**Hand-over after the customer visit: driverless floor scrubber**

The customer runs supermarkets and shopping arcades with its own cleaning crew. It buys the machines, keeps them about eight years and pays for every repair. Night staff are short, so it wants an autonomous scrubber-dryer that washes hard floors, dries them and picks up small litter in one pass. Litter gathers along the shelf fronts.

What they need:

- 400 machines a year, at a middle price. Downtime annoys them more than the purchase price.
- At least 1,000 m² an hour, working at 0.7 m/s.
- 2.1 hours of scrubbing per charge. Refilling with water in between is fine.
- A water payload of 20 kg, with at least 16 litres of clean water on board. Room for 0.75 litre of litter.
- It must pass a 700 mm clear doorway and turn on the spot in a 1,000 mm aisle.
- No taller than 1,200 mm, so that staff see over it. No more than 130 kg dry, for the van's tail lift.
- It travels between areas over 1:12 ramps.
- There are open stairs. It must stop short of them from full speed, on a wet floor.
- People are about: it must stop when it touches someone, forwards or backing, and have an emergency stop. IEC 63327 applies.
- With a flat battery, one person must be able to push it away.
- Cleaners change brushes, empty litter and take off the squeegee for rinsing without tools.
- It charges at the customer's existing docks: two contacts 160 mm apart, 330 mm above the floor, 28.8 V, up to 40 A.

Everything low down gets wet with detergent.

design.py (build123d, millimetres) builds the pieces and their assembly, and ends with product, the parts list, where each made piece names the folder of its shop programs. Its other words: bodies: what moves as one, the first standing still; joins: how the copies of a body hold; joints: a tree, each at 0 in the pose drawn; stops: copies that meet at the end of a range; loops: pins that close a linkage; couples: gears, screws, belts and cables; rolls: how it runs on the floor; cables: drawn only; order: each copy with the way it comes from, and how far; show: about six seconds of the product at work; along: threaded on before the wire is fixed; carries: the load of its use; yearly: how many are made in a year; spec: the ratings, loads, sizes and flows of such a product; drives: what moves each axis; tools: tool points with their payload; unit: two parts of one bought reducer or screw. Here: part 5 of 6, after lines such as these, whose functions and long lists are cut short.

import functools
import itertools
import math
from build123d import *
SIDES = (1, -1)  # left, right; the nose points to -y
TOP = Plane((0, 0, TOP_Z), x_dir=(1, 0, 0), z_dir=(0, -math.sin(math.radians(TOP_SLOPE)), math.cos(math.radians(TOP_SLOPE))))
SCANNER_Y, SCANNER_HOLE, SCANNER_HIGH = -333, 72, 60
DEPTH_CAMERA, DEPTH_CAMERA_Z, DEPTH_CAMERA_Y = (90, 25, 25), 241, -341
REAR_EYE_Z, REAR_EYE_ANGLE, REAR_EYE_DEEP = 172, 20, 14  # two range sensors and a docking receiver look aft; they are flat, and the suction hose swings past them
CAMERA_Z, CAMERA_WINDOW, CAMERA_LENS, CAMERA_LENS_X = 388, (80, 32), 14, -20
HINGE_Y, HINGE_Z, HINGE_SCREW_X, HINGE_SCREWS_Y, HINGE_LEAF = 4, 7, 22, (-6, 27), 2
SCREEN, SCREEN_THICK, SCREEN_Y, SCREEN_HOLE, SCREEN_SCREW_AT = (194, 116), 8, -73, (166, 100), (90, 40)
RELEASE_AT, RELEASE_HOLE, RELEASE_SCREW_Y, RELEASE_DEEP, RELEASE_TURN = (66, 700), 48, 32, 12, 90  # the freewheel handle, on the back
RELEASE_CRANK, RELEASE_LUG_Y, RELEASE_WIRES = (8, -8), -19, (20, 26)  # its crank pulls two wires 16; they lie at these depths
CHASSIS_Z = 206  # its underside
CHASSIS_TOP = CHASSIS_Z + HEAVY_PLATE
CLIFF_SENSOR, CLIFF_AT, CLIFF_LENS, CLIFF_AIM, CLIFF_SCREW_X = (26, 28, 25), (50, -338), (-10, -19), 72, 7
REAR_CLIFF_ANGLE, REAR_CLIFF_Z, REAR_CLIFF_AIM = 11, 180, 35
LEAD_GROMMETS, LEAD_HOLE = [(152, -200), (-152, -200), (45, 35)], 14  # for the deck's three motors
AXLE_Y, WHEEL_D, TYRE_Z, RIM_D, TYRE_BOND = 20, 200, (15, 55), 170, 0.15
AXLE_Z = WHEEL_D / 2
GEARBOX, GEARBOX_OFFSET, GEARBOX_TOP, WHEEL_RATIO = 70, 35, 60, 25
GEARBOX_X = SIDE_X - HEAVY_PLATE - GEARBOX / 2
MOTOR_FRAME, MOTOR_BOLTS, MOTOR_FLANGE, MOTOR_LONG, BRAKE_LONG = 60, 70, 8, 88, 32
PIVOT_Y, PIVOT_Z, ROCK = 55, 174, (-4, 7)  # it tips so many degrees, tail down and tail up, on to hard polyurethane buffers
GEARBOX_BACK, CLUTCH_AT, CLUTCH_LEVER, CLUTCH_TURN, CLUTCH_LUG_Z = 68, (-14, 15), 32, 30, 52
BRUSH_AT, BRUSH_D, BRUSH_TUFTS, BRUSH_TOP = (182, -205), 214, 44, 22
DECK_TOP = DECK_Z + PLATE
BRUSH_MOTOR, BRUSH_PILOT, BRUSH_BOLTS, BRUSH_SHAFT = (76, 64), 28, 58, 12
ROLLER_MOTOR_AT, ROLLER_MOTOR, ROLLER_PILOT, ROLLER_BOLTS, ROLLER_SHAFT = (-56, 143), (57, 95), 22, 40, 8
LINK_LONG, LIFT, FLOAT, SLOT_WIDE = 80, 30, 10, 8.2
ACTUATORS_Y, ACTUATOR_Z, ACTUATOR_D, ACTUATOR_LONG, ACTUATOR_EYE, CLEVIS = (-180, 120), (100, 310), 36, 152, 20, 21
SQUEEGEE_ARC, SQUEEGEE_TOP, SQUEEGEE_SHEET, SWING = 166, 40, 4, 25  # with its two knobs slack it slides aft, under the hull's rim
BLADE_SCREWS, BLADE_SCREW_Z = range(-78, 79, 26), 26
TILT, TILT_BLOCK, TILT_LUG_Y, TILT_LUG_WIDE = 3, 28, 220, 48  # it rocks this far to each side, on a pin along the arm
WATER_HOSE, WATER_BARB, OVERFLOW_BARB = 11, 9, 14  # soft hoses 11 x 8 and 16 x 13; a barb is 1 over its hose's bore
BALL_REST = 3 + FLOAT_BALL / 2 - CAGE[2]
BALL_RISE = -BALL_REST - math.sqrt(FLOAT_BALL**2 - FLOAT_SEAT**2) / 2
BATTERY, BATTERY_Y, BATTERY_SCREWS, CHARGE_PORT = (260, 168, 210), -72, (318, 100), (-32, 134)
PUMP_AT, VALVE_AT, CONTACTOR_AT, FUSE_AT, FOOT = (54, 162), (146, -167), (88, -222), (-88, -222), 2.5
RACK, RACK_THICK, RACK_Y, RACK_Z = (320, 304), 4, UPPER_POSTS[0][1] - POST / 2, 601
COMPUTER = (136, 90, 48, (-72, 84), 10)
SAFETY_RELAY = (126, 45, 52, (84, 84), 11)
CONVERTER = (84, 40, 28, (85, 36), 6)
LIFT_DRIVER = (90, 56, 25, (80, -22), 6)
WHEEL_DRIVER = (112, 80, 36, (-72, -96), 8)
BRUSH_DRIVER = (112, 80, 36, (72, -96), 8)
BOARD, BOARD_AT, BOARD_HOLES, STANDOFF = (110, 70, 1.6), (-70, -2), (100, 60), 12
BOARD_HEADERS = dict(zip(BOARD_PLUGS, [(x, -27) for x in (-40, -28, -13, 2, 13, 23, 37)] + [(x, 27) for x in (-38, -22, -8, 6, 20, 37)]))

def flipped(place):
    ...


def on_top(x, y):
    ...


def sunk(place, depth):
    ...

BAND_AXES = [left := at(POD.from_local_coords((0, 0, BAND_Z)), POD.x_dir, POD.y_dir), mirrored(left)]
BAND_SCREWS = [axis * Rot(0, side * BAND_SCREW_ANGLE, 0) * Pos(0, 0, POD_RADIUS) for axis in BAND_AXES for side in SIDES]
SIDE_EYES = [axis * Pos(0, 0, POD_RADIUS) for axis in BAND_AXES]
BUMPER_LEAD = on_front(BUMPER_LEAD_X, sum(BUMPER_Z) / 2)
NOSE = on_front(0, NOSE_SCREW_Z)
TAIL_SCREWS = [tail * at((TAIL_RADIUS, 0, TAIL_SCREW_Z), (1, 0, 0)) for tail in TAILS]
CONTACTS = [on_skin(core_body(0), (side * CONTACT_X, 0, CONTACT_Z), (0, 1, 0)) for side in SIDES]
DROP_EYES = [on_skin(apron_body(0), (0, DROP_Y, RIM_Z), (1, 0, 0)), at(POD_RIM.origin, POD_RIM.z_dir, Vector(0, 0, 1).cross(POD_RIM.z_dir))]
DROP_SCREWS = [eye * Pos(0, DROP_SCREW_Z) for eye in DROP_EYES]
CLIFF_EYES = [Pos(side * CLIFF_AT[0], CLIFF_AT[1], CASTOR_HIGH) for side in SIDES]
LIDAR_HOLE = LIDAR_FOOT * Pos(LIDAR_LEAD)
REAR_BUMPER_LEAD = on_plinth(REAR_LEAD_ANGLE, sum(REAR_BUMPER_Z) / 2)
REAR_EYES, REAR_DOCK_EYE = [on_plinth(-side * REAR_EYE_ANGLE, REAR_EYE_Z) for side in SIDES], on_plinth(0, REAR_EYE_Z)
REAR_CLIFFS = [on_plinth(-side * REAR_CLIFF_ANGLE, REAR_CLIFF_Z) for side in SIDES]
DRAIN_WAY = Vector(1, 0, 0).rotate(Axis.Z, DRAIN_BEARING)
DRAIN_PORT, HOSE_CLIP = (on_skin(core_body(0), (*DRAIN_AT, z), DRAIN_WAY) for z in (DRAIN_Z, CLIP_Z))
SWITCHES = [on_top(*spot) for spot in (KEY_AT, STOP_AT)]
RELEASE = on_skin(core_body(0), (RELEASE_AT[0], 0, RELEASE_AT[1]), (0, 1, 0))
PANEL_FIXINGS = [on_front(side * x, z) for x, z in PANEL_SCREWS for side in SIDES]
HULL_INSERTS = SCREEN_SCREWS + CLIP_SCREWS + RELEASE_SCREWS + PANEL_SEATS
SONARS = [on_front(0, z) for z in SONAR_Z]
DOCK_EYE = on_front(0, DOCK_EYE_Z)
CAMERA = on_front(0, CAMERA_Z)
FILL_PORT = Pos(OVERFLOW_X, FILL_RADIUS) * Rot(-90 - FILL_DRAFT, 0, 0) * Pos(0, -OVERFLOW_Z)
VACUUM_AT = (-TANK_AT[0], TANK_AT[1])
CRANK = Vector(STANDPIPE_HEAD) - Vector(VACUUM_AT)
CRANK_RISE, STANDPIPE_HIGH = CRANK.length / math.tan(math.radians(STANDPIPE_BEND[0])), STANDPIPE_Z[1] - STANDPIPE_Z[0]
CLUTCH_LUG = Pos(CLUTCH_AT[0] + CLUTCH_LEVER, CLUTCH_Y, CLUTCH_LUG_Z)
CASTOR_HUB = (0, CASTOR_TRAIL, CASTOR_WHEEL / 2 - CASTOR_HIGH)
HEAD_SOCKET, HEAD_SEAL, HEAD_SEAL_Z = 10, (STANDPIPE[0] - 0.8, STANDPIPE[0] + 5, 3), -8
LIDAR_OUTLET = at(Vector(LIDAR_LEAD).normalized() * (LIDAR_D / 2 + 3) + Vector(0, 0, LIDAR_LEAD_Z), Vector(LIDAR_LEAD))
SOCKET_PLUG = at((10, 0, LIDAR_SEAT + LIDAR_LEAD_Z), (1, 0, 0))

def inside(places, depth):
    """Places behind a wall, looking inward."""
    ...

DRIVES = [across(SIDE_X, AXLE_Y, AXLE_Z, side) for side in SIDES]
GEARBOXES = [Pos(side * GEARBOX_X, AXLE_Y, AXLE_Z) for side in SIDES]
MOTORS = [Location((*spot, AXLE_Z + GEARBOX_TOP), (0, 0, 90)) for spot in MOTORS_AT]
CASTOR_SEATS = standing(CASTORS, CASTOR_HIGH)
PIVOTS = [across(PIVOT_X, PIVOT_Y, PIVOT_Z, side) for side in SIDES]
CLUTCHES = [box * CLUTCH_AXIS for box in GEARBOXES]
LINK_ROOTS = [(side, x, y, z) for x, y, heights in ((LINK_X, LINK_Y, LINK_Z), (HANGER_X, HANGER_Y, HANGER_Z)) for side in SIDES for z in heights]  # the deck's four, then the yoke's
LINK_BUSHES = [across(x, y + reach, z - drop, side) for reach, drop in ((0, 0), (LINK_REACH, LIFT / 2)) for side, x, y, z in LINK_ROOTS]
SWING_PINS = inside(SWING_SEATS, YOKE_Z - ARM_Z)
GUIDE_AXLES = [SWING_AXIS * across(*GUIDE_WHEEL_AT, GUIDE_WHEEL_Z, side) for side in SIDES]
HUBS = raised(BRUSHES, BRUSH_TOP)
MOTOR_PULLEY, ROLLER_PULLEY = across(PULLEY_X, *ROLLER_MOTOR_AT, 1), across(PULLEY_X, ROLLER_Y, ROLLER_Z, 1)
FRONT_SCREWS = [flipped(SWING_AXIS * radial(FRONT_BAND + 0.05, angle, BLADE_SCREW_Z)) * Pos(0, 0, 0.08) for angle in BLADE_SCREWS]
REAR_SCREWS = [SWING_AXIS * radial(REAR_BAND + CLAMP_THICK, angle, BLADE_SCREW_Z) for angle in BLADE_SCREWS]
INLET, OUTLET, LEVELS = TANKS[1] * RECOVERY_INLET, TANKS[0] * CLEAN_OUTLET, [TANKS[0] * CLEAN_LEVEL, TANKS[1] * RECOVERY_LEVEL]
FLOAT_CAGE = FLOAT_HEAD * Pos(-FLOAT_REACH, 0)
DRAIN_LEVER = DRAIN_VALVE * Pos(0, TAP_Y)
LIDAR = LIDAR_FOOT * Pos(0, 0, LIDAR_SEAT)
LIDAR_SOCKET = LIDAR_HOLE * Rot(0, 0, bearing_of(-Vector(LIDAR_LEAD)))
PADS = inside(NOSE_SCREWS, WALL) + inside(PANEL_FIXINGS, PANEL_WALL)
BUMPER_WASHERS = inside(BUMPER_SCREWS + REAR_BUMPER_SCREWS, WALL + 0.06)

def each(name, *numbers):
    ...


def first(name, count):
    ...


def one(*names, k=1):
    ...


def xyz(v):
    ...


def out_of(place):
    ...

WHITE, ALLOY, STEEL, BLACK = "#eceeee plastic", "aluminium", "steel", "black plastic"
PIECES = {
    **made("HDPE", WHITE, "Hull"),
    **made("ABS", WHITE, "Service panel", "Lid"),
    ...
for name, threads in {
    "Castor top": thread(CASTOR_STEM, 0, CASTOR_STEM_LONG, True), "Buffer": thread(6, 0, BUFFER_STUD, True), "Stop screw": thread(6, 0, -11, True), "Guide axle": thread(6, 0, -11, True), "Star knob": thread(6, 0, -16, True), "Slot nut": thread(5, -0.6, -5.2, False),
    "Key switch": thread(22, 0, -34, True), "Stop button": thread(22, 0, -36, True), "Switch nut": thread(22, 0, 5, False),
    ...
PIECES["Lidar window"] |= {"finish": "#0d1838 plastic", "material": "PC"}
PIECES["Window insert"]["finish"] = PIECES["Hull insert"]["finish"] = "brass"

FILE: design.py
PIECES["Drop sensor screw"]["finish"] = "#eceeee paint"
PIECES["Clinch nut"]["material"] = "stainless steel 17-4PH"  # the hardened kind that is sold for stainless sheet
PIECES["Socket seal"] |= {"finish": "black rubber", "material": "rubber EPDM"}
PIECES["Castor wheel"] |= {"finish": "#2c2d2f rubber", "material": "polyurethane"}
PIECES["Gearbox wheel"] |= {"finish": "bronze", "material": "phosphor bronze"}
PIECES["Gearbox worm"] |= {"finish": STEEL, "material": STEEL}
PIECES["Clutch lever"] |= {"finish": "zinc steel", "material": STEEL}
PIECES["Brush keeper"] |= {"finish": "zinc steel", "material": STEEL}

HANDS = {"left": 1, "right": 2}
CASTOR_NAMES = {"front": 1, "left": 2, "right": 3}
LINK_NAMES = {f"{hand} {level} {carried} link": k for k, (carried, hand, level) in enumerate(itertools.product(("deck", "yoke"), HANDS, ("lower", "upper")), 1)}
LIFTS = {"brush": (1, "deck", "Lift lug-1"), "squeegee": (2, "yoke", "Yoke cheek-1")}  # each actuator's number, what it carries, and a piece with its slot
DECK_WELDMENT = one("Deck plate", "Hood", "Chute", "Drive cheek", "Idler cheek", "Spray bar") + first("Link lug", 2) + first("Lift lug", 2)


def of_hand(name, k, count):
    """The left-hand or the right-hand copies, of that many a side."""
    return each(name, *range(count * (k - 1) + 1, count * k + 1))


BODIES = {
    "frame": ["Chassis plate-1"],
    "rocker": ["Cross beam-1", *each("Circlip", 3, 4), *each("Castor top", 2, 3), *each("Castor nut", 2, 3)] + first("Wheel bearing outer", 4) + first("Housing screw", 8) + first("Motor screw", 8)
    + [name for k in HANDS.values() for name in one("Side member", "Castor foot", "Pivot pin", "Bearing housing", "Lip seal", "Gearbox case", "Wheel motor stator", "Wheel brake", "Wheel encoder", k=k)],
    **{f"{hand} clutch": one("Clutch lever", k=k) for hand, k in HANDS.items()},
    "release": ["Release handle-1"],
    **{f"{hand} wheel": one("Axle", "Bearing spacer", "Circlip", "Gearbox key", "Wheel key", "Wheel centre", "Tyre", "Wheel washer", "Wheel screw", "Gearbox wheel", k=k) + of_hand("Wheel bearing inner", k, 2) for hand, k in HANDS.items()},
    **{f"{hand} rotor": one("Wheel motor rotor", "Motor key", "Gearbox worm", k=k) for hand, k in HANDS.items()},
    **{f"{where} castor": one("Castor fork", k=k) for where, k in CASTOR_NAMES.items()},
    **{f"{where} castor wheel": one("Castor wheel", k=k) for where, k in CASTOR_NAMES.items()},
    **{name: one("Link", k=k) + each("Bush", k, k + 8) for name, k in LINK_NAMES.items()},
    "deck": DECK_WELDMENT + one("Spray bar plug", "Roller motor", "Belt", "Belt guard", "Idler plate", "Debris tray", "Tray front") + one("Clinch nut", "Star knob", k=3) + of_hand("Link pin", 3, 4) + of_hand("Pin clip", 3, 4)
    + first("Brush motor", 2) + first("Brush motor screw", 6) + first("Roller bearing cap", 2) + first("Roller bearing outer", 2) + first("Cap screw", 6) + first("Roller motor screw", 4) + first("Guard screw", 2) + each("Magnet", 5, 6) + ["Drive peg-5"],
    **{f"{hand} brush": one("Brush motor shaft", "Brush hub", "Hub set screw", "Corner brush", "Brush keeper", k=k) + of_hand("Magnet", k, 2) + of_hand("Drive peg", k, 2) for hand, k in HANDS.items()},
    "roller": one("Roller", "Drive stub", "Idler stub", "Roller pulley", "Roller pulley screw") + first("Roller bearing inner", 2),
    "roller rotor": one("Roller motor rotor", "Motor pulley", "Motor pulley screw"),

    **{f"{lift} actuator": one("Actuator case", k=k) for lift, (k, _, _) in LIFTS.items()},
    **{f"{lift} rod": one("Actuator rod", k=k) for lift, (k, _, _) in LIFTS.items()},
    **{f"{lift} pin": [f"Clevis pin-{2 * k - 1}", f"Pin clip-{2 * k + 15}"] for lift, (k, _, _) in LIFTS.items()},
    "yoke": one("Yoke", "Stop screw") + first("Yoke cheek", 2) + first("Swing bush", 2) + of_hand("Link pin", 4, 4) + of_hand("Pin clip", 4, 4),
    "arm": one("Swing pin", "Swing clip", "Squeegee arm", "Tilt block") + each("Swing bush", 3, 4),
    "squeegee": one("Swing pin", "Swing clip", k=2) + one("Tilt lug", "Squeegee bracket", "Squeegee plate", "Front rib", "Rear rib", "Spigot", "Front blade", "Rear blade", "Front band", "Rear band")
    + first("Channel plug", 2) + first("Blade screw", 2 * len(BLADE_SCREWS)) + first("Clinch nut", 2) + first("Star knob", 2) + first("Wheel lug", 2) + first("Guide axle", 2),
    **{f"{hand} guide wheel": one("Guide wheel", k=k) for hand, k in HANDS.items()},
    "float": ["Float ball-1"],
    "drain lever": ["Drain lever-1"],
    "lid": one("Lid", "Hinge leaf") + each("Hinge screw", 3, 4) + each("Hinge washer", 3, 4) + each("Hinge nut", 3, 4),
}


def joined(how, host, *guests):
    return [[guest, host, how] for guest in guests]


CHASSIS_UNDER = ["Nose bracket-1"] + first("Rocker hanger", 2) + first("Tail bracket", 2) + first("Yoke hanger", 2)
# Lugs, cheeks and hangers are welded on mandrels through their pin holes; the rocker's pivots are reamed in line afterwards, in both weldments.
# Every screw without a lock nut goes in with thread-locking compound, or with a dry nylon patch where it touches plastic; neither is listed
JOINS = [
    *joined("weld", "Chassis plate-1", *CHASSIS_UNDER, *first("Actuator cheek", 4)),  # MIG fillets
    *joined("weld", "Deck plate-1", *one("Hood", "Drive cheek", "Idler cheek", "Spray bar"), *first("Link lug", 2), *first("Lift lug", 2)),  # TIG fillets
    *joined("weld", "Hood-1", "Drive cheek-1", "Idler cheek-1"),
    *joined("weld", "Chute-1", "Drive cheek-1", "Idler cheek-1"),
    *joined("weld", "Debris tray-1", "Tray front-1"),
    *joined("press", "Idler cheek-1", "Clinch nut-3", "Drive peg-5"),
    *joined("glue", "Drive cheek-1", *each("Magnet", 5, 6)),
    *joined("magnet", "Debris tray-1", *each("Magnet", 5, 6)),
    *joined("weld", "Yoke-1", *first("Yoke cheek", 2)),
    *joined("weld", "Squeegee arm-1", "Tilt block-1"),
    *joined("weld", "Squeegee bracket-1", "Tilt lug-1"),
    *joined("weld", "Squeegee plate-1", *one("Front rib", "Rear rib", "Spigot"), *first("Wheel lug", 2)),
    *joined("press", "Squeegee plate-1", *first("Clinch nut", 2)),
    *joined("glue", "Squeegee plate-1", *first("Channel plug", 2)),
    *joined("press", "Spray bar-1", "Spray bar plug-1"),
    *[join for k in HANDS.values() for join in (
        *joined("weld", f"Side member-{k}", "Cross beam-1", f"Castor foot-{k}"),
        *joined("press", f"Rocker hanger-{k}", f"Pivot bush-{k}"),
        *joined("press", f"Side member-{k}", f"Pivot pin-{k}"),
        *joined("glue", f"Bearing housing-{k}", *of_hand("Wheel bearing outer", k, 2)),  # a slip fit, bedded in retaining compound where the spacer puts them
        *joined("press", f"Bearing housing-{k}", f"Lip seal-{k}"),
        *joined("press", f"Axle-{k}", *each("Wheel bearing inner", 2 * k - 1, 2 * k)),
        *joined("glue", f"Wheel centre-{k}", f"Tyre-{k}"),  # retaining compound, against the lip
        *joined("press", f"Gearbox worm-{k}", f"Wheel motor rotor-{k}"),  # a light push fit; the key carries the torque
        *joined("press", f"Brush hub-{k}", *each("Drive peg", 2 * k - 1, 2 * k)),
        *joined("glue", f"Brush hub-{k}", *each("Magnet", 2 * k - 1, 2 * k)),
        *joined("magnet", f"Brush keeper-{k}", *each("Magnet", 2 * k - 1, 2 * k)),
        *joined("press", f"Roller bearing cap-{k}", f"Roller bearing outer-{k}"),
    )],
    *joined("press", "Drive stub-1", "Roller bearing inner-1"),
    *joined("press", "Idler stub-1", "Roller bearing inner-2"),
    *[join for k in LINK_NAMES.values() for join in joined("press", f"Link-{k}", *each("Bush", k, k + 8))],
    *joined("press", "Yoke-1", *first("Swing bush", 2)),
    *joined("press", "Tilt block-1", *each("Swing bush", 3, 4)),
    *joined("press", "Electronics plate-1", *first("Standoff", 4)),
    *joined("press", "Exhaust elbow-1", "Vacuum motor-1", "Exhaust pipe-1"),
    *joined("press", "Exhaust grommet-1", "Chassis plate-1", "Exhaust pipe-1"),
    *joined("press", "Chassis plate-1", *first("Lead grommet", 3)),
    *joined("press", "Exhaust pipe-1", "Silencer-1"),
    *joined("weld", "Clean tank-1", "Tank outlet-1", "Tank neck-1"),  # outlet and necks are spin-welded, the rest welded with hot air
    *joined("weld", "Recovery tank-1", "Tank drain-1", "Inlet elbow-1", "Tank neck-2"),
    *joined("press", "Standpipe grommet-1", "Recovery tank-1", "Standpipe-1"),
    *joined("press", "Socket seal-1", "Standpipe-1"),
    *[[f"Level switch-{k}", name, "press"] for k, name in enumerate(one("Clean tank", "Recovery tank"), 1)],
    *[join for k in HANDS.values() for join in joined("press", f"Neck seal-{k}", "Fill tray-1", f"Tank neck-{k}")],
    *joined("glue", "Fill tray-1", "Tray drain-1"),  # solvent cement
    *joined("clamp", "Hose clip-1", "Drain valve-1"),
    *joined("press", "Lidar seat-1", *one("Lidar dowel", "Diamond pin")),
    *joined("press", "Vented cap-1", "Cap gasket-1"),  # stretched 2% over the plug
    *joined("press", "Tank cap-1", "Cap gasket-2"),
    *joined("glue", "Nose bracket-1", *each("Rubber washer", 1, 2)),  # self-adhesive
    *joined("glue", "Service panel-1", "Panel seal-1", *each("Rubber washer", 3, 4, 5, 6)),
    *[[f"Tail washer-{k}", f"Tail bracket-{k}", "glue"] for k in HANDS.values()],
    *joined("press", "Service panel-1", *first("Sonar", 2)),
    *joined("glue", "Camera bezel-1", "Service panel-1", "Camera-1"),
    *joined("press", "Hull-1", *first("Side sensor", 2), *first("Rear sensor", 2), "Rear dock sensor-1", *first("Window insert", 4), *first("Hull insert", len(HULL_INSERTS))),
]

X, Y, Z = [1, 0, 0], [0, 1, 0], [0, 0, 1]


def hinge(name, on, point, axis, moves=None, **more):
    return {"name": name, "type": "hinge", "on": on, "moves": moves or name, "at": xyz(point), "axis": axis, **more}


def slide(name, on, moves, point, low, high, **more):
    return {"name": name, "type": "slide", "on": on, "moves": moves, "at": xyz(point), "axis": Z, "range": [low, high], **more}


def stop(joint, value, *between):
    return {"joint": joint, "at": value, "between": list(between)}


ROD_EYES = [(0, y, ACTUATOR_Z[0]) for y in ACTUATORS_Y]
JOINTS = [
    hinge("suspension", "frame", PIVOTS[0], X, "rocker", range=list(ROCK), holds_by="load"),
    *[hinge(f"{hand} wheel", "rocker", DRIVES[k - 1], X) for hand, k in HANDS.items()],
    *[hinge(f"{hand} rotor", "rocker", MOTORS[k - 1], Z) for hand, k in HANDS.items()],
    hinge("release", "frame", RELEASE, out_of(RELEASE), range=[0, RELEASE_TURN], holds_by=["Release case-1", "Release handle-1"]),
    *[hinge(f"{hand} clutch", "rocker", CLUTCHES[k - 1], [0, -1, 0], range=[0, CLUTCH_TURN]) for hand, k in HANDS.items()],
    *[hinge(f"{where} castor", "frame" if where == "front" else "rocker", CASTOR_SEATS[k - 1], Z, holds_by="load") for where, k in CASTOR_NAMES.items()],  # they trail
    *[hinge(f"{where} castor wheel", f"{where} castor", CASTOR_SEATS[k - 1] * Pos(CASTOR_HUB), X) for where, k in CASTOR_NAMES.items()],
    *[hinge(name, "frame", LINK_BUSHES[k - 1], X) for name, k in LINK_NAMES.items()],
    *[joint for lift, (k, carried, _) in LIFTS.items() for joint in (
        hinge(carried, f"left lower {carried} link", LINK_BUSHES[4 * k + 4], X),
        hinge(f"{lift} actuator", "frame", (0, ACTUATORS_Y[k - 1], ACTUATOR_Z[1]), X),
        slide(f"{lift} lift", f"{lift} actuator", f"{lift} rod", ROD_EYES[k - 1], -FLOAT, LIFT, after={f"{lift} float": 0}),
        slide(f"{lift} float", carried, f"{lift} pin", ROD_EYES[k - 1], -2 * FLOAT, 0, holds_by="load", after={f"{lift} lift": 0}),
    )],
    *[hinge(f"{hand} brush", "deck", HUBS[k - 1], Z) for hand, k in HANDS.items()],
    hinge("roller", "deck", ROLLER_PULLEY, X),
    hinge("roller rotor", "deck", MOTOR_PULLEY, X),
    hinge("squeegee swing", "yoke", SWING_PINS[0], Z, "arm", range=[-SWING, SWING], holds_by="load"),
    hinge("squeegee tilt", "arm", SWING_PINS[1], Y, "squeegee", range=[-TILT, TILT], holds_by="load", after={"squeegee lift": LIFT, "squeegee float": 0}),
    *[hinge(f"{hand} guide wheel", "squeegee", GUIDE_AXLES[k - 1], X) for hand, k in HANDS.items()],
    slide("float", "frame", "float", FLOAT_CAGE * Pos(0, 0, BALL_REST), 0, BALL_RISE, holds_by="load"),
    hinge("drain lever", "frame", DRAIN_LEVER, out_of(DRAIN_LEVER), range=[0, 90], holds_by=["Drain valve-1", "Drain lever-1"]),
    hinge("lid", "frame", TOP.location * Pos(0, HINGE_Y, HINGE_Z), X, range=[0, 100], holds_by=["Hinge base-1", "Hinge leaf-1"]),
]
LOOPS = [
    *[{"between": [name, name.split()[2]], "at": xyz(LINK_BUSHES[k + 7]), "axis": X} for name, k in LINK_NAMES.items() if not name.startswith("left lower")],
    *[{"between": [f"{lift} rod", f"{lift} pin"], "at": xyz(ROD_EYES[k - 1]), "axis": X} for lift, (k, _, _) in LIFTS.items()],
]
STOPS = [
    *[stop("suspension", end, "Side member-1", f"Buffer-{k}") for k, end in enumerate(ROCK, 1)],
    *[stop(f"{lift} float", end, f"Clevis pin-{2 * k - 1}", slotted) for lift, (k, _, slotted) in LIFTS.items() for end in (-2 * FLOAT, 0)],
    stop("float", 0, "Float ball-1", "Float cage-1"), stop("float", BALL_RISE, "Float ball-1", "Float valve-1"),
    *[stop("squeegee swing", side * SWING, "Squeegee arm-1", "Stop screw-1") for side in SIDES],
    *[stop("squeegee tilt", side * TILT, "Tilt lug-1", "Squeegee arm-1") for side in SIDES],
]

UP, DOWN, LEFT, RIGHT, FORE, AFT = Z, [0, 0, -1], X, [-1, 0, 0], [0, -1, 0], Y
OUTWARD, INWARD = {1: LEFT, 2: RIGHT}, {1: RIGHT, 2: LEFT}


def put(names, way=None, travel=None, **more):
    return {"put": [names] if isinstance(names, str) else names, **({"from": way, "travel": travel} if way else {}), **more}


def one_by_one(name, places, travel, start=1):
    """Each copy comes in along its own axis."""
    return [put(f"{name}-{k}", out_of(place), travel) for k, place in enumerate(places, start)]


def group(name, *steps):
    return {"group": name, "steps": list(steps)}


def bearing(name, k):
    return one(f"{name} outer", f"{name} inner", k=k)


def pinning(name, k, clip, way=LEFT):
    return [put(f"{name}-{k}", way, 48 if name != "Link pin" else 16), put(f"Pin clip-{clip}", UP, 12)]


def axle_steps(k):
    """Each bearing is pressed on the axle by its inner ring; the outer rings only slide into the housing."""
    out, inward = OUTWARD[k], INWARD[k]
    return [
        group(f"shaft {k}", put(f"Axle-{k}"), put(bearing("Wheel bearing", 2 * k), inward, 90), put(f"Bearing spacer-{k}", inward, 80)),
        group(f"axle {k}", put(f"Bearing housing-{k}"), put(f"@shaft {k}", out, 110), put(bearing("Wheel bearing", 2 * k - 1), inward, 70), put(f"Circlip-{k}", in_place="opened"),
              put(f"Lip seal-{k}", out, 45), put(one("Gearbox key", "Wheel key", k=k), UP, 12)),
        put(f"@axle {k}", out, 70), put(one("Gearbox case", "Gearbox wheel", "Gearbox worm", "Clutch lever", k=k), inward, 55), put(of_hand("Housing screw", k, 4), out, 30),
        put(one("Castor top", "Castor fork", "Castor wheel", k=k + 1), DOWN, 40), put(f"Castor nut-{k + 1}", path=[[0, 0, 13.5], xyz(Vector(inward) * 50)]),
    ]


def drive_steps(k):
    out = OUTWARD[k]
    return [
        put(f"Pivot pin-{k}", out, 30), put(f"Circlip-{k + 2}", in_place="opened"),
        group(f"motor {k}", put(one("Wheel motor stator", "Wheel motor rotor", "Wheel brake", "Wheel encoder", k=k)), put(f"Motor key-{k}", AFT, 10)),
        put(f"@motor {k}", UP, 100),
        put(of_hand("Motor screw", k, 4), UP, 160),
        group(f"wheel {k}", put(f"Wheel centre-{k}"), put(f"Tyre-{k}", INWARD[k], 50)),
        put(f"@wheel {k}", out, 70), put(f"Wheel washer-{k}", out, 10), put(f"Wheel screw-{k}", out, 25),
    ]


def link_steps(numbers):
    return [step for k in numbers for hand in [1 if LINK_ROOTS[k - 1][0] > 0 else 2] for step in (
        group(f"link {k}", put(f"Link-{k}"), put(each("Bush", k, k + 8), INWARD[hand], 10)), put(f"@link {k}", OUTWARD[hand], 20),
        *pinning("Link pin", k, k, OUTWARD[hand]), *pinning("Link pin", k + 8, k + 8, OUTWARD[hand]))]


def brush_steps(k):
    return [
        put(one("Brush motor", "Brush motor shaft", k=k), UP, 60), put(each("Brush motor screw", 3 * k - 2, 3 * k - 1, 3 * k), DOWN, 20),
        group(f"hub {k}", put(f"Brush hub-{k}"), put(each("Drive peg", 2 * k - 1, 2 * k), DOWN, 20), put(each("Magnet", 2 * k - 1, 2 * k), DOWN, 12)),
        put(f"@hub {k}", DOWN, 40), put(f"Hub set screw-{k}", LEFT, 20),
    ]


def roller_end_steps(k, stub_name):
    return [
        group(f"roller end {k}", put(f"Roller bearing cap-{k}"), put(bearing("Roller bearing", k), INWARD[k], 20), put(stub_name, INWARD[k], 50)),
        put(f"@roller end {k}", OUTWARD[k], 50), put(each("Cap screw", 3 * k - 2, 3 * k - 1, 3 * k), OUTWARD[k], 20),
    ]


ORDER = [
    put("Chassis plate-1"), put(CHASSIS_UNDER, DOWN, 30), put(first("Actuator cheek", 4), UP, 30), put(first("Grommet", 2) + first("Lead grommet", 3) + ["Exhaust grommet-1"], UP, 15),
    put(first("Lower post", 4), UP, 30), put(first("Post screw", 4), DOWN, 25),
    put(first("Buffer", 4), DOWN, 15), *[put(f"Pivot bush-{k}", INWARD[k], 15) for k in HANDS.values()],
    group("rocker", put("Cross beam-1"), *[put(f"Side member-{k}", OUTWARD[k], 20) for k in HANDS.values()], put(first("Castor foot", 2), DOWN, 20), *axle_steps(1), *axle_steps(2)),
    put("@rocker", DOWN, 160), *drive_steps(1), *drive_steps(2),
    put(one("Castor top", "Castor fork", "Castor wheel"), DOWN, 40), put("Castor nut-1", UP, 150),
    put(first("Cliff sensor", 2), DOWN, 30), put(first("Cliff sensor screw", 4), UP, 20), put("Scanner-1", UP, 30), put(first("Scanner screw", 2), DOWN, 20),
    put(one("Actuator case", "Actuator rod"), DOWN, 300), *pinning("Clevis pin", 2, 18),
    put(one("Actuator case", "Actuator rod", k=2), DOWN, 300), *pinning("Clevis pin", 4, 20),
    group("arm", put("Squeegee arm-1"), put("Tilt block-1", UP, 20), put("Swing bush-3", AFT, 15), put("Swing bush-4", FORE, 15),
          group("bracket", put("Squeegee bracket-1"), put("Tilt lug-1", UP, 20)), put("@bracket", AFT, 30), put("Swing pin-2", AFT, 45), put("Swing clip-2", xyz(Plane(SWING_PINS[1]).x_dir), 20)),
    group("yoke", put("Yoke-1"), put("Yoke cheek-1", LEFT, 10), put("Yoke cheek-2", RIGHT, 10), put("Swing bush-1", DOWN, 15), put("Swing bush-2", UP, 15),
          put("@arm", DOWN, 20), put("Swing pin-1", DOWN, 45), put("Swing clip-1", xyz(Plane(SWING_PINS[0]).x_dir), 20), put("Stop screw-1", DOWN, 30)),
    put("@yoke", DOWN, 180), *pinning("Clevis pin", 3, 19), *link_steps(range(5, 9)),
    group("deck", put("Deck plate-1"), put("Hood-1", AFT, 20), put("Drive cheek-1", AFT, 140), put("Idler cheek-1", AFT, 140), put("Chute-1", UP, 180), put(first("Link lug", 2) + first("Lift lug", 2), UP, 80),
          put("Spray bar-1", DOWN, 40), put("Spray bar plug-1", RIGHT, 15), put("Clinch nut-3", LEFT, 10), put("Drive peg-5", RIGHT, 15), put(each("Magnet", 5, 6), LEFT, 10),
          *brush_steps(1), *brush_steps(2), *roller_end_steps(1, "Drive stub-1"),
          put(one("Roller motor", "Roller motor rotor"), RIGHT, 45), put(first("Roller motor screw", 4), LEFT, 20),
          put(one("Motor pulley", "Roller pulley"), LEFT, 30), put("Motor pulley screw-1", UP, 15), put("Roller pulley screw-1", UP, 40),
          put("Belt-1", in_place="wound"),  # an endless belt, hooked over the small pulley and slid on to the large one
          put("Belt guard-1", LEFT, 30), put(first("Guard screw", 2), LEFT, 35)),
    put("@deck", DOWN, 200), put("Clevis pin-1", path=[[36, 0, 0], [0, -24, 0], [0, 0, -140]]), put("Pin clip-17", UP, 12), *link_steps(range(1, 5)),
    put(one("Pump", "Solenoid valve", "Contactor", "Main fuse"), UP, 120), put(first("Unit screw", 8), UP, 120),
    group("upper frame", put("Shelf-1"), put(first("Upper post", 2), UP, 30), put(each("Post screw", 5, 6), DOWN, 25),
          put("Vacuum gasket-1", DOWN, 20), put("Vacuum motor-1", DOWN, 30), put(first("Vacuum screw", 3), UP, 20), put("Exhaust elbow-1", AFT, 30),
          put(each("Slot nut", 1, 3), UP, 310), put(each("Slot nut", 2, 4), UP, 80),
          group("electronics", put("Electronics plate-1"), put(first("Standoff", 4), AFT, 20), put(one("Computer", "Safety relay", "Converter", "Lift driver", "Wheel driver", "Brush driver", "Control board"), FORE, 30),
                put(first("Box screw", 12) + first("Board screw", 4), FORE, 60)),
          put("@electronics", FORE, 40), put(first("Rack washer", 2), FORE, 10), put(first("Rack screw", 2), FORE, 20), put("Lidar plate-1", UP, 70), put(first("Tab washer", 2), FORE, 10), put(first("Tab screw", 2), FORE, 20),
          put(first("Tie rod", 2), UP, 30), put(each("Tie nut", 3, 4), DOWN, 20)),
    put("@upper frame", UP, 140), put(first("Plate screw", 2), path=[[0, 0, 25], [0, -150, 0]]), put(each("Plate screw", 3, 4), UP, 25),
    put("Exhaust pipe-1", DOWN, 210), put("Silencer-1", DOWN, 30), put("Battery-1", RIGHT, 360), put(first("Battery screw", 4), UP, 240),
    group("clean tank", put("Clean tank-1"), put("Tank outlet-1", DOWN, 15), put("Level switch-1", AFT, 65), put("Tank neck-1", UP, 15)),
    group("recovery tank", put("Recovery tank-1"), put("Standpipe grommet-1", DOWN, 15), put("Tank drain-1", DOWN, 15), put(["Inlet elbow-1", "Level switch-2"], AFT, 65),
          put("Standpipe-1", path=[[0, 0, 34], xyz(CRANK * -0.7), [0, 0, 307], xyz(CRANK * 0.7 + Vector(0, 0, 0.7 * CRANK_RISE)), [0, 0, 170]]),
          put(one("Float valve", "Socket seal"), path=[[0, 0, HEAD_SOCKET + 0.5], [-25, 98, 0], [0, 0, 90]]), put(first("Sealing washer", 2), LEFT, 10), put(first("Float screw", 2), LEFT, 20), put("Tank neck-2", UP, 15),
          put(one("Float cage", "Float ball"), path=[[0, 0, -HEAD_SOCKET - 2], [0, 98, 0], [0, 0, 180]])),
    put("@clean tank", UP, 560), put("@recovery tank", UP, 560), put(first("Tank clamp", 2), UP, 30), put(first("Tie nut", 2), UP, 30),
    group("fill tray", put("Fill tray-1"), put(first("Neck seal", 2), DOWN, 10), put("Tray drain-1", out_of(FILL_PORT), 10)), put("@fill tray", UP, 30),
    *[step for k, cap in enumerate(one("Vented cap", "Tank cap"), 1) for step in (group(f"cap {k}", put(cap), put(f"Cap gasket-{k}", DOWN, 20)), put(f"@cap {k}", UP, 40))],
    put(first("Rubber washer", 2), out_of(NOSE), 10), *[put(f"Tail washer-{k}", out_of(place), 10) for k, place in enumerate(TAIL_SCREWS, 1)],
    group("hull", put("Hull-1"), put("Bumper-1", FORE, 40), put("Rear bumper-1", AFT, 40), *one_by_one("Bumper washer", BUMPER_WASHERS, 10), *one_by_one("Bumper screw", BUMPER_WASHERS, 20),
          *one_by_one("Window insert", BAND_SCREWS, 10), *one_by_one("Hull insert", HULL_INSERTS, 10),
          *one_by_one("Side sensor", inside(SIDE_EYES, 0), 20), *one_by_one("Pod window", BAND_AXES, 20), *one_by_one("Window screw", BAND_SCREWS, 20),
          *one_by_one("Rear sensor", inside(REAR_EYES, 0), 20), put("Rear dock sensor-1", out_of(flipped(REAR_DOCK_EYE)), 20),
          put("Hose clip-1", out_of(HOSE_CLIP), 20), put(first("Clip screw", 2), out_of(HOSE_CLIP), 15),
          *[put(f"Drop sensor-{k}", xyz(-Plane(place).y_dir), 30) for k, place in enumerate(DROP_EYES, 1)], *one_by_one("Drop sensor screw", DROP_SCREWS, 15),
          *one_by_one("Charging contact", CONTACTS, 25), put("Lidar socket-1", UP, 20), *one_by_one("Rear cliff sensor", REAR_CLIFFS, 25),
          *one_by_one("Contact nut", inside([*CONTACTS, LIDAR_HOLE, *REAR_CLIFFS], 0), 20),
          put("Screen gasket-1", xyz(TOP.z_dir), 10), put("Screen-1", xyz(TOP.z_dir), 40), put(first("Screen screw", 4), xyz(TOP.z_dir), 20),
          put(one("Key switch", "Key", "Stop button"), xyz(TOP.z_dir), 50), put(first("Switch nut", 2), xyz(-TOP.z_dir), 40),
          put("Lid-1", UP, 20), put(one("Hinge base", "Hinge leaf"), UP, 20), put(first("Hinge screw", 4), xyz(TOP.z_dir), 20), put(first("Hinge washer", 4), xyz(-TOP.z_dir), 15), put(first("Hinge nut", 4), xyz(-TOP.z_dir), 15)),
    put("@hull", UP, 1000), *one_by_one("Hull washer", TAIL_SCREWS, 10), *one_by_one("Tail screw", TAIL_SCREWS, 20), put(first("Nose washer", 2), out_of(NOSE), 10), put(first("Nose screw", 2), out_of(NOSE), 20),
    put(one("Release case", "Release handle"), out_of(RELEASE), 40), put(each("Clip screw", 3, 4), out_of(RELEASE), 15),
    put("Drain seal-1", xyz(DRAIN_WAY), 60), put(one("Drain elbow", "Drain gland"), xyz(DRAIN_WAY), 60), put(one("Drain valve", "Drain lever"), path=[xyz(Plane(HOSE_CLIP).y_dir * 40), xyz(Plane(HOSE_CLIP).z_dir * 50)]),
    group("lidar", put("Lidar seat-1"), put(one("Lidar dowel", "Diamond pin"), UP, 15), put(one("Lidar", "Lidar window"), UP, 20)), put("@lidar", FORE, 150),
    put(first("Lidar screw", 2) + ["Lidar washer-1"], path=[[0, 0, -70], [0, -200, 0]]), put("Lidar bolt-1", path=[[0, 0, -70], [0, -200, 0]]),
    group("depth camera", put("Depth camera bracket-1"), put("Depth camera-1", FORE, 20), put(first("Depth camera screw", 2), AFT, 15)),
    put("@depth camera", path=[[0, 36, 0], [0, 0, 130], [0, -150, 0]]), put(each("Unit screw", 9, 10), UP, 20),
    group("panel", put("Service panel-1"), *one_by_one("Sonar", SONARS, 30), put("Camera bezel-1", AFT, 20), put("Camera-1", out_of(flipped(CAMERA)), 20),
          put("Dock sensor-1", out_of(flipped(DOCK_EYE)), 20), put(first("Dock sensor screw", 4), out_of(DOCK_EYE), 15), put("Panel seal-1", AFT, 160), *one_by_one("Rubber washer", PADS[2:], 10, 3)),
    put("@panel", FORE, 200), *one_by_one("Cover screw", PANEL_FIXINGS, 20),
    # What is cleaned every day goes in last, through the two gaps in the skirt.
    group("squeegee", put("Squeegee plate-1"), put(one("Front rib", "Rear rib") + first("Wheel lug", 2), DOWN, 20), put("Spigot-1", UP, 20), put(first("Clinch nut", 2) + first("Channel plug", 2), DOWN, 60),
          put("Front blade-1", DOWN, 60), put("Rear blade-1", DOWN, 60), put("Front band-1", FORE, 40), put("Rear band-1", DOWN, 40), *one_by_one("Blade screw", FRONT_SCREWS + REAR_SCREWS, 15),
          *one_by_one("Guide wheel", GUIDE_AXLES, 15), *one_by_one("Guide axle", GUIDE_AXLES, 30)),
    put("@squeegee", AFT, 280), put(first("Star knob", 2), path=[[0, 0, 20], [0, 80, 0]]),
    put("Roller-1", RIGHT, 440), group("idler", put("Idler plate-1"), *roller_end_steps(2, "Idler stub-1")), put("@idler", RIGHT, 220), put("Star knob-3", RIGHT, 210),
    *[put(one("Corner brush", "Brush keeper", k=k), DOWN, 30) for k in HANDS.values()],
    group("tray", put("Debris tray-1"), put("Tray front-1", FORE, 10)), put("@tray", RIGHT, 440),
]


# ---------------------------------------------------------------- cables and hoses
def cable(d, finish, *corners, moving=None):
    """A cable over those corners, each rounded to 3.4 diameters; moving: the body that carries its last corners, and how many."""
    points, (body, count) = [Vector(xyz(corner)) for corner in corners], moving or ("frame", 0)
    ways = [(b - a).normalized() for a, b in zip(points, points[1:])]
    through = [["frame", xyz(points[0]), xyz(ways[0])]]
    for k, point in enumerate(points[1:], 1):
        on = body if k >= len(points) - count else "frame"
        if k == len(ways):
            through.append([on, xyz(point), xyz(ways[-1])])
        else:
            cut = 3.4 * d * math.tan(math.radians(ways[k - 1].get_angle(ways[k])) / 2)
            through += [[on, xyz(point - ways[k - 1] * cut), xyz(ways[k - 1])], [on, xyz(point + ways[k] * cut), xyz(ways[k])]]
    return {"d": d, "finish": finish, "through": through}


def socket(box, k, lane):
    """From a unit's socket, counted from the robot's right, forward to that y."""
    wide, high, deep, (x, z), sockets = box
    x, z = x + wide // sockets * (k - (sockets + 1) / 2), RACK_Z + z + high / 2 - 9
    return [(x, RACK_Y - RACK_THICK - deep - 4, z), (x, lane, z)]


def header(name, lane):
    """From one of the control board's headers forward to that y."""
    x, z = BOARD_AT[0] + BOARD_HEADERS[name][0], RACK_Z + BOARD_AT[1] + BOARD_HEADERS[name][1]
    return [(x, RACK_Y - STANDOFF - BOARD[2], z), (x, lane, z)]


def jumper(start, end):
    return [*start, *reversed(end)]


def riser(start, x):
    """On down to a window in the shelf, at that x."""
    x0, y, z = start[-1]
    return [*start, (x0, y, 496), (x, y, 456)]


def aft(start, side, k, y):
    """On down to the shelf, and as the kth of the bundle along its edge to that y; nothing lies in the battery's way."""
    (x0, y0, _), x, z = start[-1], side * (186 + 7 * (k % 2)), 448 + 8 * (k // 2)
    return [*start, (x0, y0, z), (side * 150, -168, z), (x, -96, z), (x, y, z)]


def dropped(run, z, *more):
    """On straight down to that height."""
    return [*run, (*run[-1][:2], z), *more]


def behind(place, *depths):
    return [sunk(place, depth) for depth in depths]


def from_top(switch, side, k, end):
    """From a switch on the top, along the hull's wall and round the tank, up to its plug."""
    (x, y, _), z = end[-1], 620 + 5 * k
    wall = [(side * 146, 204, 950 + 5 * k), (side * 178, 126, 955 + 5 * k), (side * 180, 40, 955 + 5 * k), (side * (170 + 4 * k), -24, 950), (side * (180 + 4 * k), -34, z), (side * 182, -96, z), (side * 150, -162, z)]
    return [*behind(switch, 35, 54), *wall, (x, y, z), *reversed(end)]


def from_below(start, side, k, end):
    """From low on the hull, along its wall and past the shelf, to its plug."""
    (x, y, _), z = end[-1], 490 + 5 * k
    return [*start, (side * 214, 5 * k - 36, 345), (side * 208, 5 * k - 36, z), (side * 194, -100, z), (side * 160, -176, z + 10), (side * 116, y - 6, z + 56), (x, y, z + 64), *reversed(end)]


def from_rear(side, k):
    """Up from the rear skirt, and forward along the hull's wall."""
    return [(side * 84, 246, 235), (side * 160, 200, 290 + 5 * k), (side * 212, 110, 300 + 5 * k)]


def to_brush(k, lead):
    """Past the shelf's corner, through a grommet, and in a loop beside the links to a brush motor."""
    (x, y), side, (x0, y0, _), z = LEAD_GROMMETS[k - 1], SIDES[k - 1], lead[-1], DECK_TOP + 44
    return [*lead, (x0, y0, 478), (x, y, 478), (x, y, 180), (side * 102, BRUSH_AT[1], 158), (side * 102, BRUSH_AT[1], z), (side * (BRUSH_AT[0] - BRUSH_MOTOR[0] / 2), BRUSH_AT[1], z)]


def bowden(k, hand):
    """From the release handle's crank, down between the tanks and the hull, and through a gearbox's lug to its lever."""
    lug, (crank_x, crank_y), deep = GEARBOXES[k - 1] * CLUTCH_LUG, RELEASE_CRANK, RELEASE_WIRES[k - 1]
    (x, y, _), start = lug.position, [RELEASE * Pos(crank_x, low, -deep) for low in (crank_y - 2, RELEASE_LUG_Y - 10)]
    x0, y0, _ = start[1].position
    way = [(x0, y0, 500), (100, 240, 410), (x, 150, 380), (x, y, 340)] if k == 1 else [(x0, y0, 440), (30, 180, 375), (-30, 160, 340), (x, 150, 290), (x, y, 270)]
    run = cable(5, DARK, *start, *way, (x, y, CHASSIS_Z - 16), lug * Pos(0, 0, -4), lug * Pos(0, 0, CLUTCH_AT[1] - CLUTCH_LUG_Z + 5), moving=("rocker", 3))
    run["through"][0][0], run["through"][-1][0] = "release", f"{hand} clutch"
    return run


def to_drop_sensor(k, *between):
    eye = sunk(DROP_EYES[k - 1], 14)
    return [*behind(SIDE_EYES[k - 1] * Pos(0, -7), 24, 60), *between, eye * Pos(0, 45), eye * Pos(0, 20)]


RED, DARK, GREY, HOSE_BLUE, HOSE_DARK = "#b3201b rubber", "black rubber", "#6b7076 rubber", "#c9dbe6 plastic", "#3a3a3c rubber"
MOTOR_Y, STATOR_Z = AXLE_Y + GEARBOX_OFFSET, AXLE_Z + GEARBOX_TOP
PLUG_Z, BRAKE_Z, ENCODER_Z = STATOR_Z + MOTOR_LONG - 12, STATOR_Z + MOTOR_LONG + 14, STATOR_Z + MOTOR_LONG + BRAKE_LONG + 10
FUSE_TOP, CONTACTOR_TOP, TERMINAL_Z, CHARGE_Z = CHASSIS_TOP + 32, CHASSIS_TOP + 60, CHASSIS_TOP + 160, CHASSIS_TOP + CHARGE_PORT[1]
CLIFF_PLUG = Pos(0, CLIFF_SENSOR[1] / 2, -10)
# 25.6 V from the battery, 80 A fused, through the contactor: wheel driver and brush driver, each on its own pair of 16 mm2 single cores (100 A).
#   All together they draw 62 A, and 88 A for seconds. A four-core lead takes 10 A fused and CAN on from the brush driver to the lift driver.
#   The dock's 28.8 V, 40 A goes from the contacts to the battery's charge port.
# 25.6 V, 10 A fused, ahead of main fuse and contactor: the converter, which the key switch turns on.
#   Its 12 V 8 A output: computer, and from it screen, lidar, scanner and both cameras.
#   Its 24 V 4 A output: safety relay with cliff sensors and contactor coil (0.7 A), and control board (2 A).
# Safety relay: stop button, release handle, either safety edge or a front or rear cliff sensor opens it. One output takes the wheel driver's torque off,
#   one cuts the only supply of brakes, pump and valve on the control board, which reads that rail back, and one drops the contactor, whose mirror contact
#   is watched. After an edge or a cliff, never after stop button or release handle, it mutes that one input while the robot creeps the other way.
#   After stop button or release handle it stays open until the key is turned off and on.
# Nothing but the control board lifts the brakes. The release handle needs no power: its Bowden cables open both gearboxes' clutches.
# Computer: a CAN lead each to wheel driver and brush driver, and a serial lead each to safety relay and control board.
# Wheel driver: 2 motors (13 A, 26 A peak) and their 2 encoders. Brush driver: 2 brush motors (5 A), roller (8 A) and vacuum (13 A).
# Lift driver: 2 actuators with their end switches (2 A). Control board: 2 brakes (0.3 A), pump (0.8 A), solenoid valve, both level switches, and one
#   RS-485 bus with 12 V in four branches (panel, left, right, rear), on which it polls ten sensors by address.
#   Either level switch, or the rise in the vacuum motor's speed when the float shuts, stops pump and vacuum and sends the robot home.
# The hull's leads are clipped along its own wall before it is lowered, and end in keyed plugs that are pushed home through the service opening.
# The plugs, the ties that bundle the cables, and the clips and cuffs that hold each hose on its barb are left out
CABLES = [
    cable(8, RED, (-82, -165, TERMINAL_Z - 13), (-82, -165, 282), (-102, -222, 282), (-102, -222, FUSE_TOP)),  # battery to fuse
    cable(8, RED, (-74, -222, FUSE_TOP), (-74, -222, 335), (74, -222, 335), (74, -222, CONTACTOR_TOP)),  # fuse to contactor
    cable(8, RED, *riser(socket(BRUSH_DRIVER, 8, -172), 95), (95, -172, 420), (102, -219, 390), (102, -219, CONTACTOR_TOP)),
    cable(8, RED, *dropped(socket(WHEEL_DRIVER, 8, -180), 400), (102, -226, 400), (102, -226, CONTACTOR_TOP)),
    cable(8, DARK, *socket(WHEEL_DRIVER, 5, -169), (-65, -169, TERMINAL_Z + 13)),  # the two returns
    cable(8, DARK, *dropped(socket(BRUSH_DRIVER, 7, -160), 474), (-57, -169, 474), (-57, -169, TERMINAL_Z + 13)),
    cable(6, DARK, *jumper(socket(BRUSH_DRIVER, 1, -152), socket(LIFT_DRIVER, 1, -152))),
    cable(3.5, RED, *socket(CONVERTER, 1, -214), (-102, -234, 470), (-102, -244, FUSE_TOP - 4), (-102, -227, FUSE_TOP - 4)),
    cable(3.5, DARK, *socket(CONVERTER, 2, -168), (-60, -173, 560), (-60, -173, TERMINAL_Z + 13)),
    cable(5, DARK, *jumper(socket(CONVERTER, 3, -160), socket(COMPUTER, 10, -160))),
    cable(4, DARK, *jumper(socket(CONVERTER, 4, -166), socket(SAFETY_RELAY, 5, -166))),
    cable(4, DARK, *jumper(socket(CONVERTER, 5, -146), header("SUPPLY", -146))),
    cable(5, GREY, *socket(SAFETY_RELAY, 6, -184), (85, -184, 600), (85, -184, 250), (85, -204, 250)),  # contactor's coil and mirror contact
    cable(4, GREY, *jumper(socket(SAFETY_RELAY, 3, -176), socket(WHEEL_DRIVER, 4, -176))),  # torque off
    cable(4, GREY, *jumper(socket(SAFETY_RELAY, 2, -170), header("SAFE", -170))),
    cable(4, GREY, *jumper(socket(SAFETY_RELAY, 1, -164), socket(COMPUTER, 8, -164))),
    cable(4, GREY, *jumper(socket(COMPUTER, 1, -158), socket(WHEEL_DRIVER, 1, -158))),  # CAN
    cable(4, GREY, *jumper(socket(COMPUTER, 7, -172), socket(BRUSH_DRIVER, 2, -160))),
    cable(4, GREY, *jumper(socket(COMPUTER, 2, -156), header("COMPUTER", -156))),
    cable(4, GREY, *socket(SAFETY_RELAY, 4, -192), (50, -192, 600), (50, -192, 150), (50, -206, 120), (50, -206, 65), CLIFF_EYES[0] * CLIFF_PLUG),
    cable(4, GREY, *[eye * CLIFF_PLUG * Pos(-side * 7, y) for eye, side in zip(CLIFF_EYES, SIDES) for y in (0, 15)[::side]]),
    cable(5, GREY, *socket(COMPUTER, 9, -182), LIDAR_HOLE * Pos(0, -48, -33), *behind(LIDAR_HOLE, 33, 16)),
    cable(5, GREY, LIDAR_SOCKET * SOCKET_PLUG, LIDAR * LIDAR_OUTLET),
    cable(4, GREY, *socket(COMPUTER, 3, -186), (-96, -214, 600), (-44, -250, 480), (-20, -262, 384), *behind(CAMERA * Pos(CAMERA_LENS_X, 0), 26)),

    cable(4, GREY, *socket(COMPUTER, 4, -196), (-80, -222, 600), (-8, -244, 480), (0, -290, 300), (0, -290, DEPTH_CAMERA_Z), (0, DEPTH_CAMERA_Y + DEPTH_CAMERA[2], DEPTH_CAMERA_Z)),
    cable(4, GREY, *riser(socket(COMPUTER, 5, -182), -44), (-44, -182, 130), (-30, -225, 88), (-24, -275, 86), (0, -290, 86), (0, SCANNER_Y + 28, 86)),
    cable(4, GREY, *header("PANEL", -164), (-40, -170, 650), (-16, -204, 660), *behind(SONARS[1], 42, 22)),
    cable(4, GREY, *behind(SONARS[1] * Pos(5, 0), 22, 36), *behind(SONARS[0] * Pos(5, 0), 36, 22)),
    cable(4, GREY, *behind(SONARS[0] * Pos(-3, -4), 22, 36), *behind(DOCK_EYE * Pos(-3, 0), 36, 17.7)),
    # the hull's leads
    cable(4, GREY, *from_top(SWITCHES[0], 1, 0, socket(CONVERTER, 6, -156))),
    cable(4, GREY, *from_top(SWITCHES[1], -1, 0, socket(SAFETY_RELAY, 7, -178))),
    cable(4, GREY, *behind(RELEASE * Pos(-18, 0), RELEASE_DEEP, RELEASE_DEEP + 16), (124, 227, 640), (157, 205, 608), (178, 172, 608), (186, 130, 608), (182, -92, 608), (150, -160, 630), (139, -162, 664),
          *reversed(socket(SAFETY_RELAY, 11, -162))),
    *[bowden(k, hand) for hand, k in HANDS.items()],
    cable(4, GREY, *behind(on_top(-60, SCREEN_Y), 22, 50), (-166, -40, 925), (-184, -42, 665), (-176, -94, 660), (-143, -164, 660), (-63, -196, 676), *reversed(socket(COMPUTER, 6, -196))),
    cable(4, GREY, *socket(SAFETY_RELAY, 8, -166), (122, -190, 600), (108, -236, 470), (104, -286, 230), (104, -286, 186), (100, -264, 160), (100, -264, 70), *behind(BUMPER_LEAD, 30, 0)),
    cable(4, GREY, *behind(REAR_BUMPER_LEAD, 0, 22), (153, 238, 196), *from_rear(1, 0), (214, -26, 345), (208, -26, 500), (194, -100, 505), (156, -170, 520), (140, -162, 600), *reversed(socket(SAFETY_RELAY, 9, -160))),
    cable(4, GREY, REAR_CLIFFS[0] * Pos(0, 8, -12.5), (58, 270, 204), *from_rear(1, 1), (214, -20, 345), (208, -20, 505), (194, -100, 510), (156, -176, 525), (134, -168, 600), *reversed(socket(SAFETY_RELAY, 10, -166))),
    cable(4, GREY, REAR_CLIFFS[0] * Pos(8, 0, -11.5), (0, 287, REAR_CLIFF_Z + 10), REAR_CLIFFS[1] * Pos(-8, 0, -11.5)),
    *[cable(4, GREY, *from_below(behind(SIDE_EYES[k - 1], 24, 50), side, 0, header(name, -207))) for k, side, name in ((1, 1, "LEFT"), (2, -1, "RIGHT"))],
    cable(4, GREY, *to_drop_sensor(1, (214, -50, 226), (212, -96, 190), (222, -112, 128))),
    cable(4, GREY, *to_drop_sensor(2, (-272, -20, 260))),
    cable(4, GREY, *from_below([REAR_EYES[1] * Pos(0, 12, -10), (-89, 264, 200), *from_rear(-1, 0)], -1, 1, header("REAR", -202))),
    *[cable(4, GREY, eye * Pos(side * 12, 0, -10), (side * 50, 287, REAR_EYE_Z - 13), REAR_DOCK_EYE * Pos(-side * 12, 0, -10)) for eye, side in zip(REAR_EYES, SIDES)],
    *[cable(6, finish, *behind(CONTACTS[k], 13, 34), *way, (-160, 200, z), (-215, 90, z), (-216, -30, z), (-186, -140, z), (-136, -214, z), (CHARGE_PORT[0], -214, z), (CHARGE_PORT[0], -174, z))
      for k, finish, z, way in ((0, RED, CHARGE_Z + 6, [(30, 222, 360), (-84, 226, 360)]), (1, DARK, CHARGE_Z - 6, []))],
    # to the drives, with slack for the rocker, and to what stands behind the battery
    *[lead for side, motor, brake, encoder in ((1, 7, "BRAKE_L", 6), (-1, 3, "BRAKE_R", 2)) for lead in (
        cable(7, "#e07a1f rubber", *dropped(aft(socket(WHEEL_DRIVER, motor, -190), side, 0, MOTOR_Y + 32), PLUG_Z), (side * (GEARBOX_X + 9), MOTOR_Y + 32, PLUG_Z), moving=("rocker", 2)),
        cable(4, DARK, *dropped(aft(header(brake, -200), side, 1, MOTOR_Y), BRAKE_Z), (side * (GEARBOX_X + 27.5), MOTOR_Y, BRAKE_Z), moving=("rocker", 2)),
        cable(4.5, "#2f7d4a rubber", *dropped(aft(socket(WHEEL_DRIVER, encoder, -196), side, 2, MOTOR_Y - 8), ENCODER_Z), (side * (GEARBOX_X + 20.5), MOTOR_Y - 8, ENCODER_Z), moving=("rocker", 2)),
    )],
    *[cable(4, GREY, *aft(header(name, -204), side, 5, 140), (side * 176, 180, 464), (side * 150, 213, 464), *up, *behind(LEVELS[k], -34, -12))
      for k, side, name, up in ((0, 1, "EMPTY", [(108, 243, 494)]), (1, -1, "FULL", [(-112, 236, 464), (-104, 240, 803)]))],
    cable(4, DARK, *riser(header("VALVE", -204), -30), (-30, -200, 416), (90, -168, 400), (*VALVE_AT, 380), (*VALVE_AT, CHASSIS_TOP + 54)),
    cable(4, DARK, *dropped(aft(header("PUMP", -204), 1, 3, 100), 320), (PUMP_AT[0], 98, 320), (PUMP_AT[0], 98, CHASSIS_TOP + 28), (PUMP_AT[0], PUMP_AT[1] - 44, CHASSIS_TOP + 28)),
    cable(6, DARK, *dropped(aft(socket(BRUSH_DRIVER, 6, -184), -1, 4, VACUUM_AT[1] + 10), 345), (VACUUM_AT[0] - 43, VACUUM_AT[1] + 10, 345)),
    cable(4.5, DARK, *dropped(aft(socket(LIFT_DRIVER, 4, -180), 1, 4, ACTUATORS_Y[1]), 330), (60, ACTUATORS_Y[1], 280), (ACTUATOR_D / 2, ACTUATORS_Y[1], 280), moving=("squeegee actuator", 1)),
    cable(4.5, DARK, *riser(socket(LIFT_DRIVER, 3, -170), 72), (72, -172, 300), (34, -171, 280), (17, ACTUATORS_Y[0] + 6, 280), moving=("brush actuator", 1)),
    *[cable(6, DARK, *to_brush(k, socket(BRUSH_DRIVER, plug, lane)), moving=("deck", 2)) for k, plug, lane in ((1, 5, -185), (2, 3, -190))],
    cable(6, DARK, *dropped(aft(socket(BRUSH_DRIVER, 4, -181), 1, 6, LEAD_GROMMETS[2][1]), 380), (*LEAD_GROMMETS[2], 380), (*LEAD_GROMMETS[2], ROLLER_MOTOR_AT[1]),
          (LEAD_GROMMETS[2][0], ROLLER_MOTOR_AT[0] + ROLLER_MOTOR[0] / 2, ROLLER_MOTOR_AT[1]), moving=("deck", 2)),
    # water: tank to pump, pump to solenoid valve, valve to spray bar; squeegee to recovery tank; the drain hose up the back; the fill tray's overflow
    cable(WATER_HOSE, HOSE_BLUE, OUTLET * Pos(0, 0, 28), (PUMP_AT[0], PUMP_AT[1] + 13, CHASSIS_TOP + 66)),
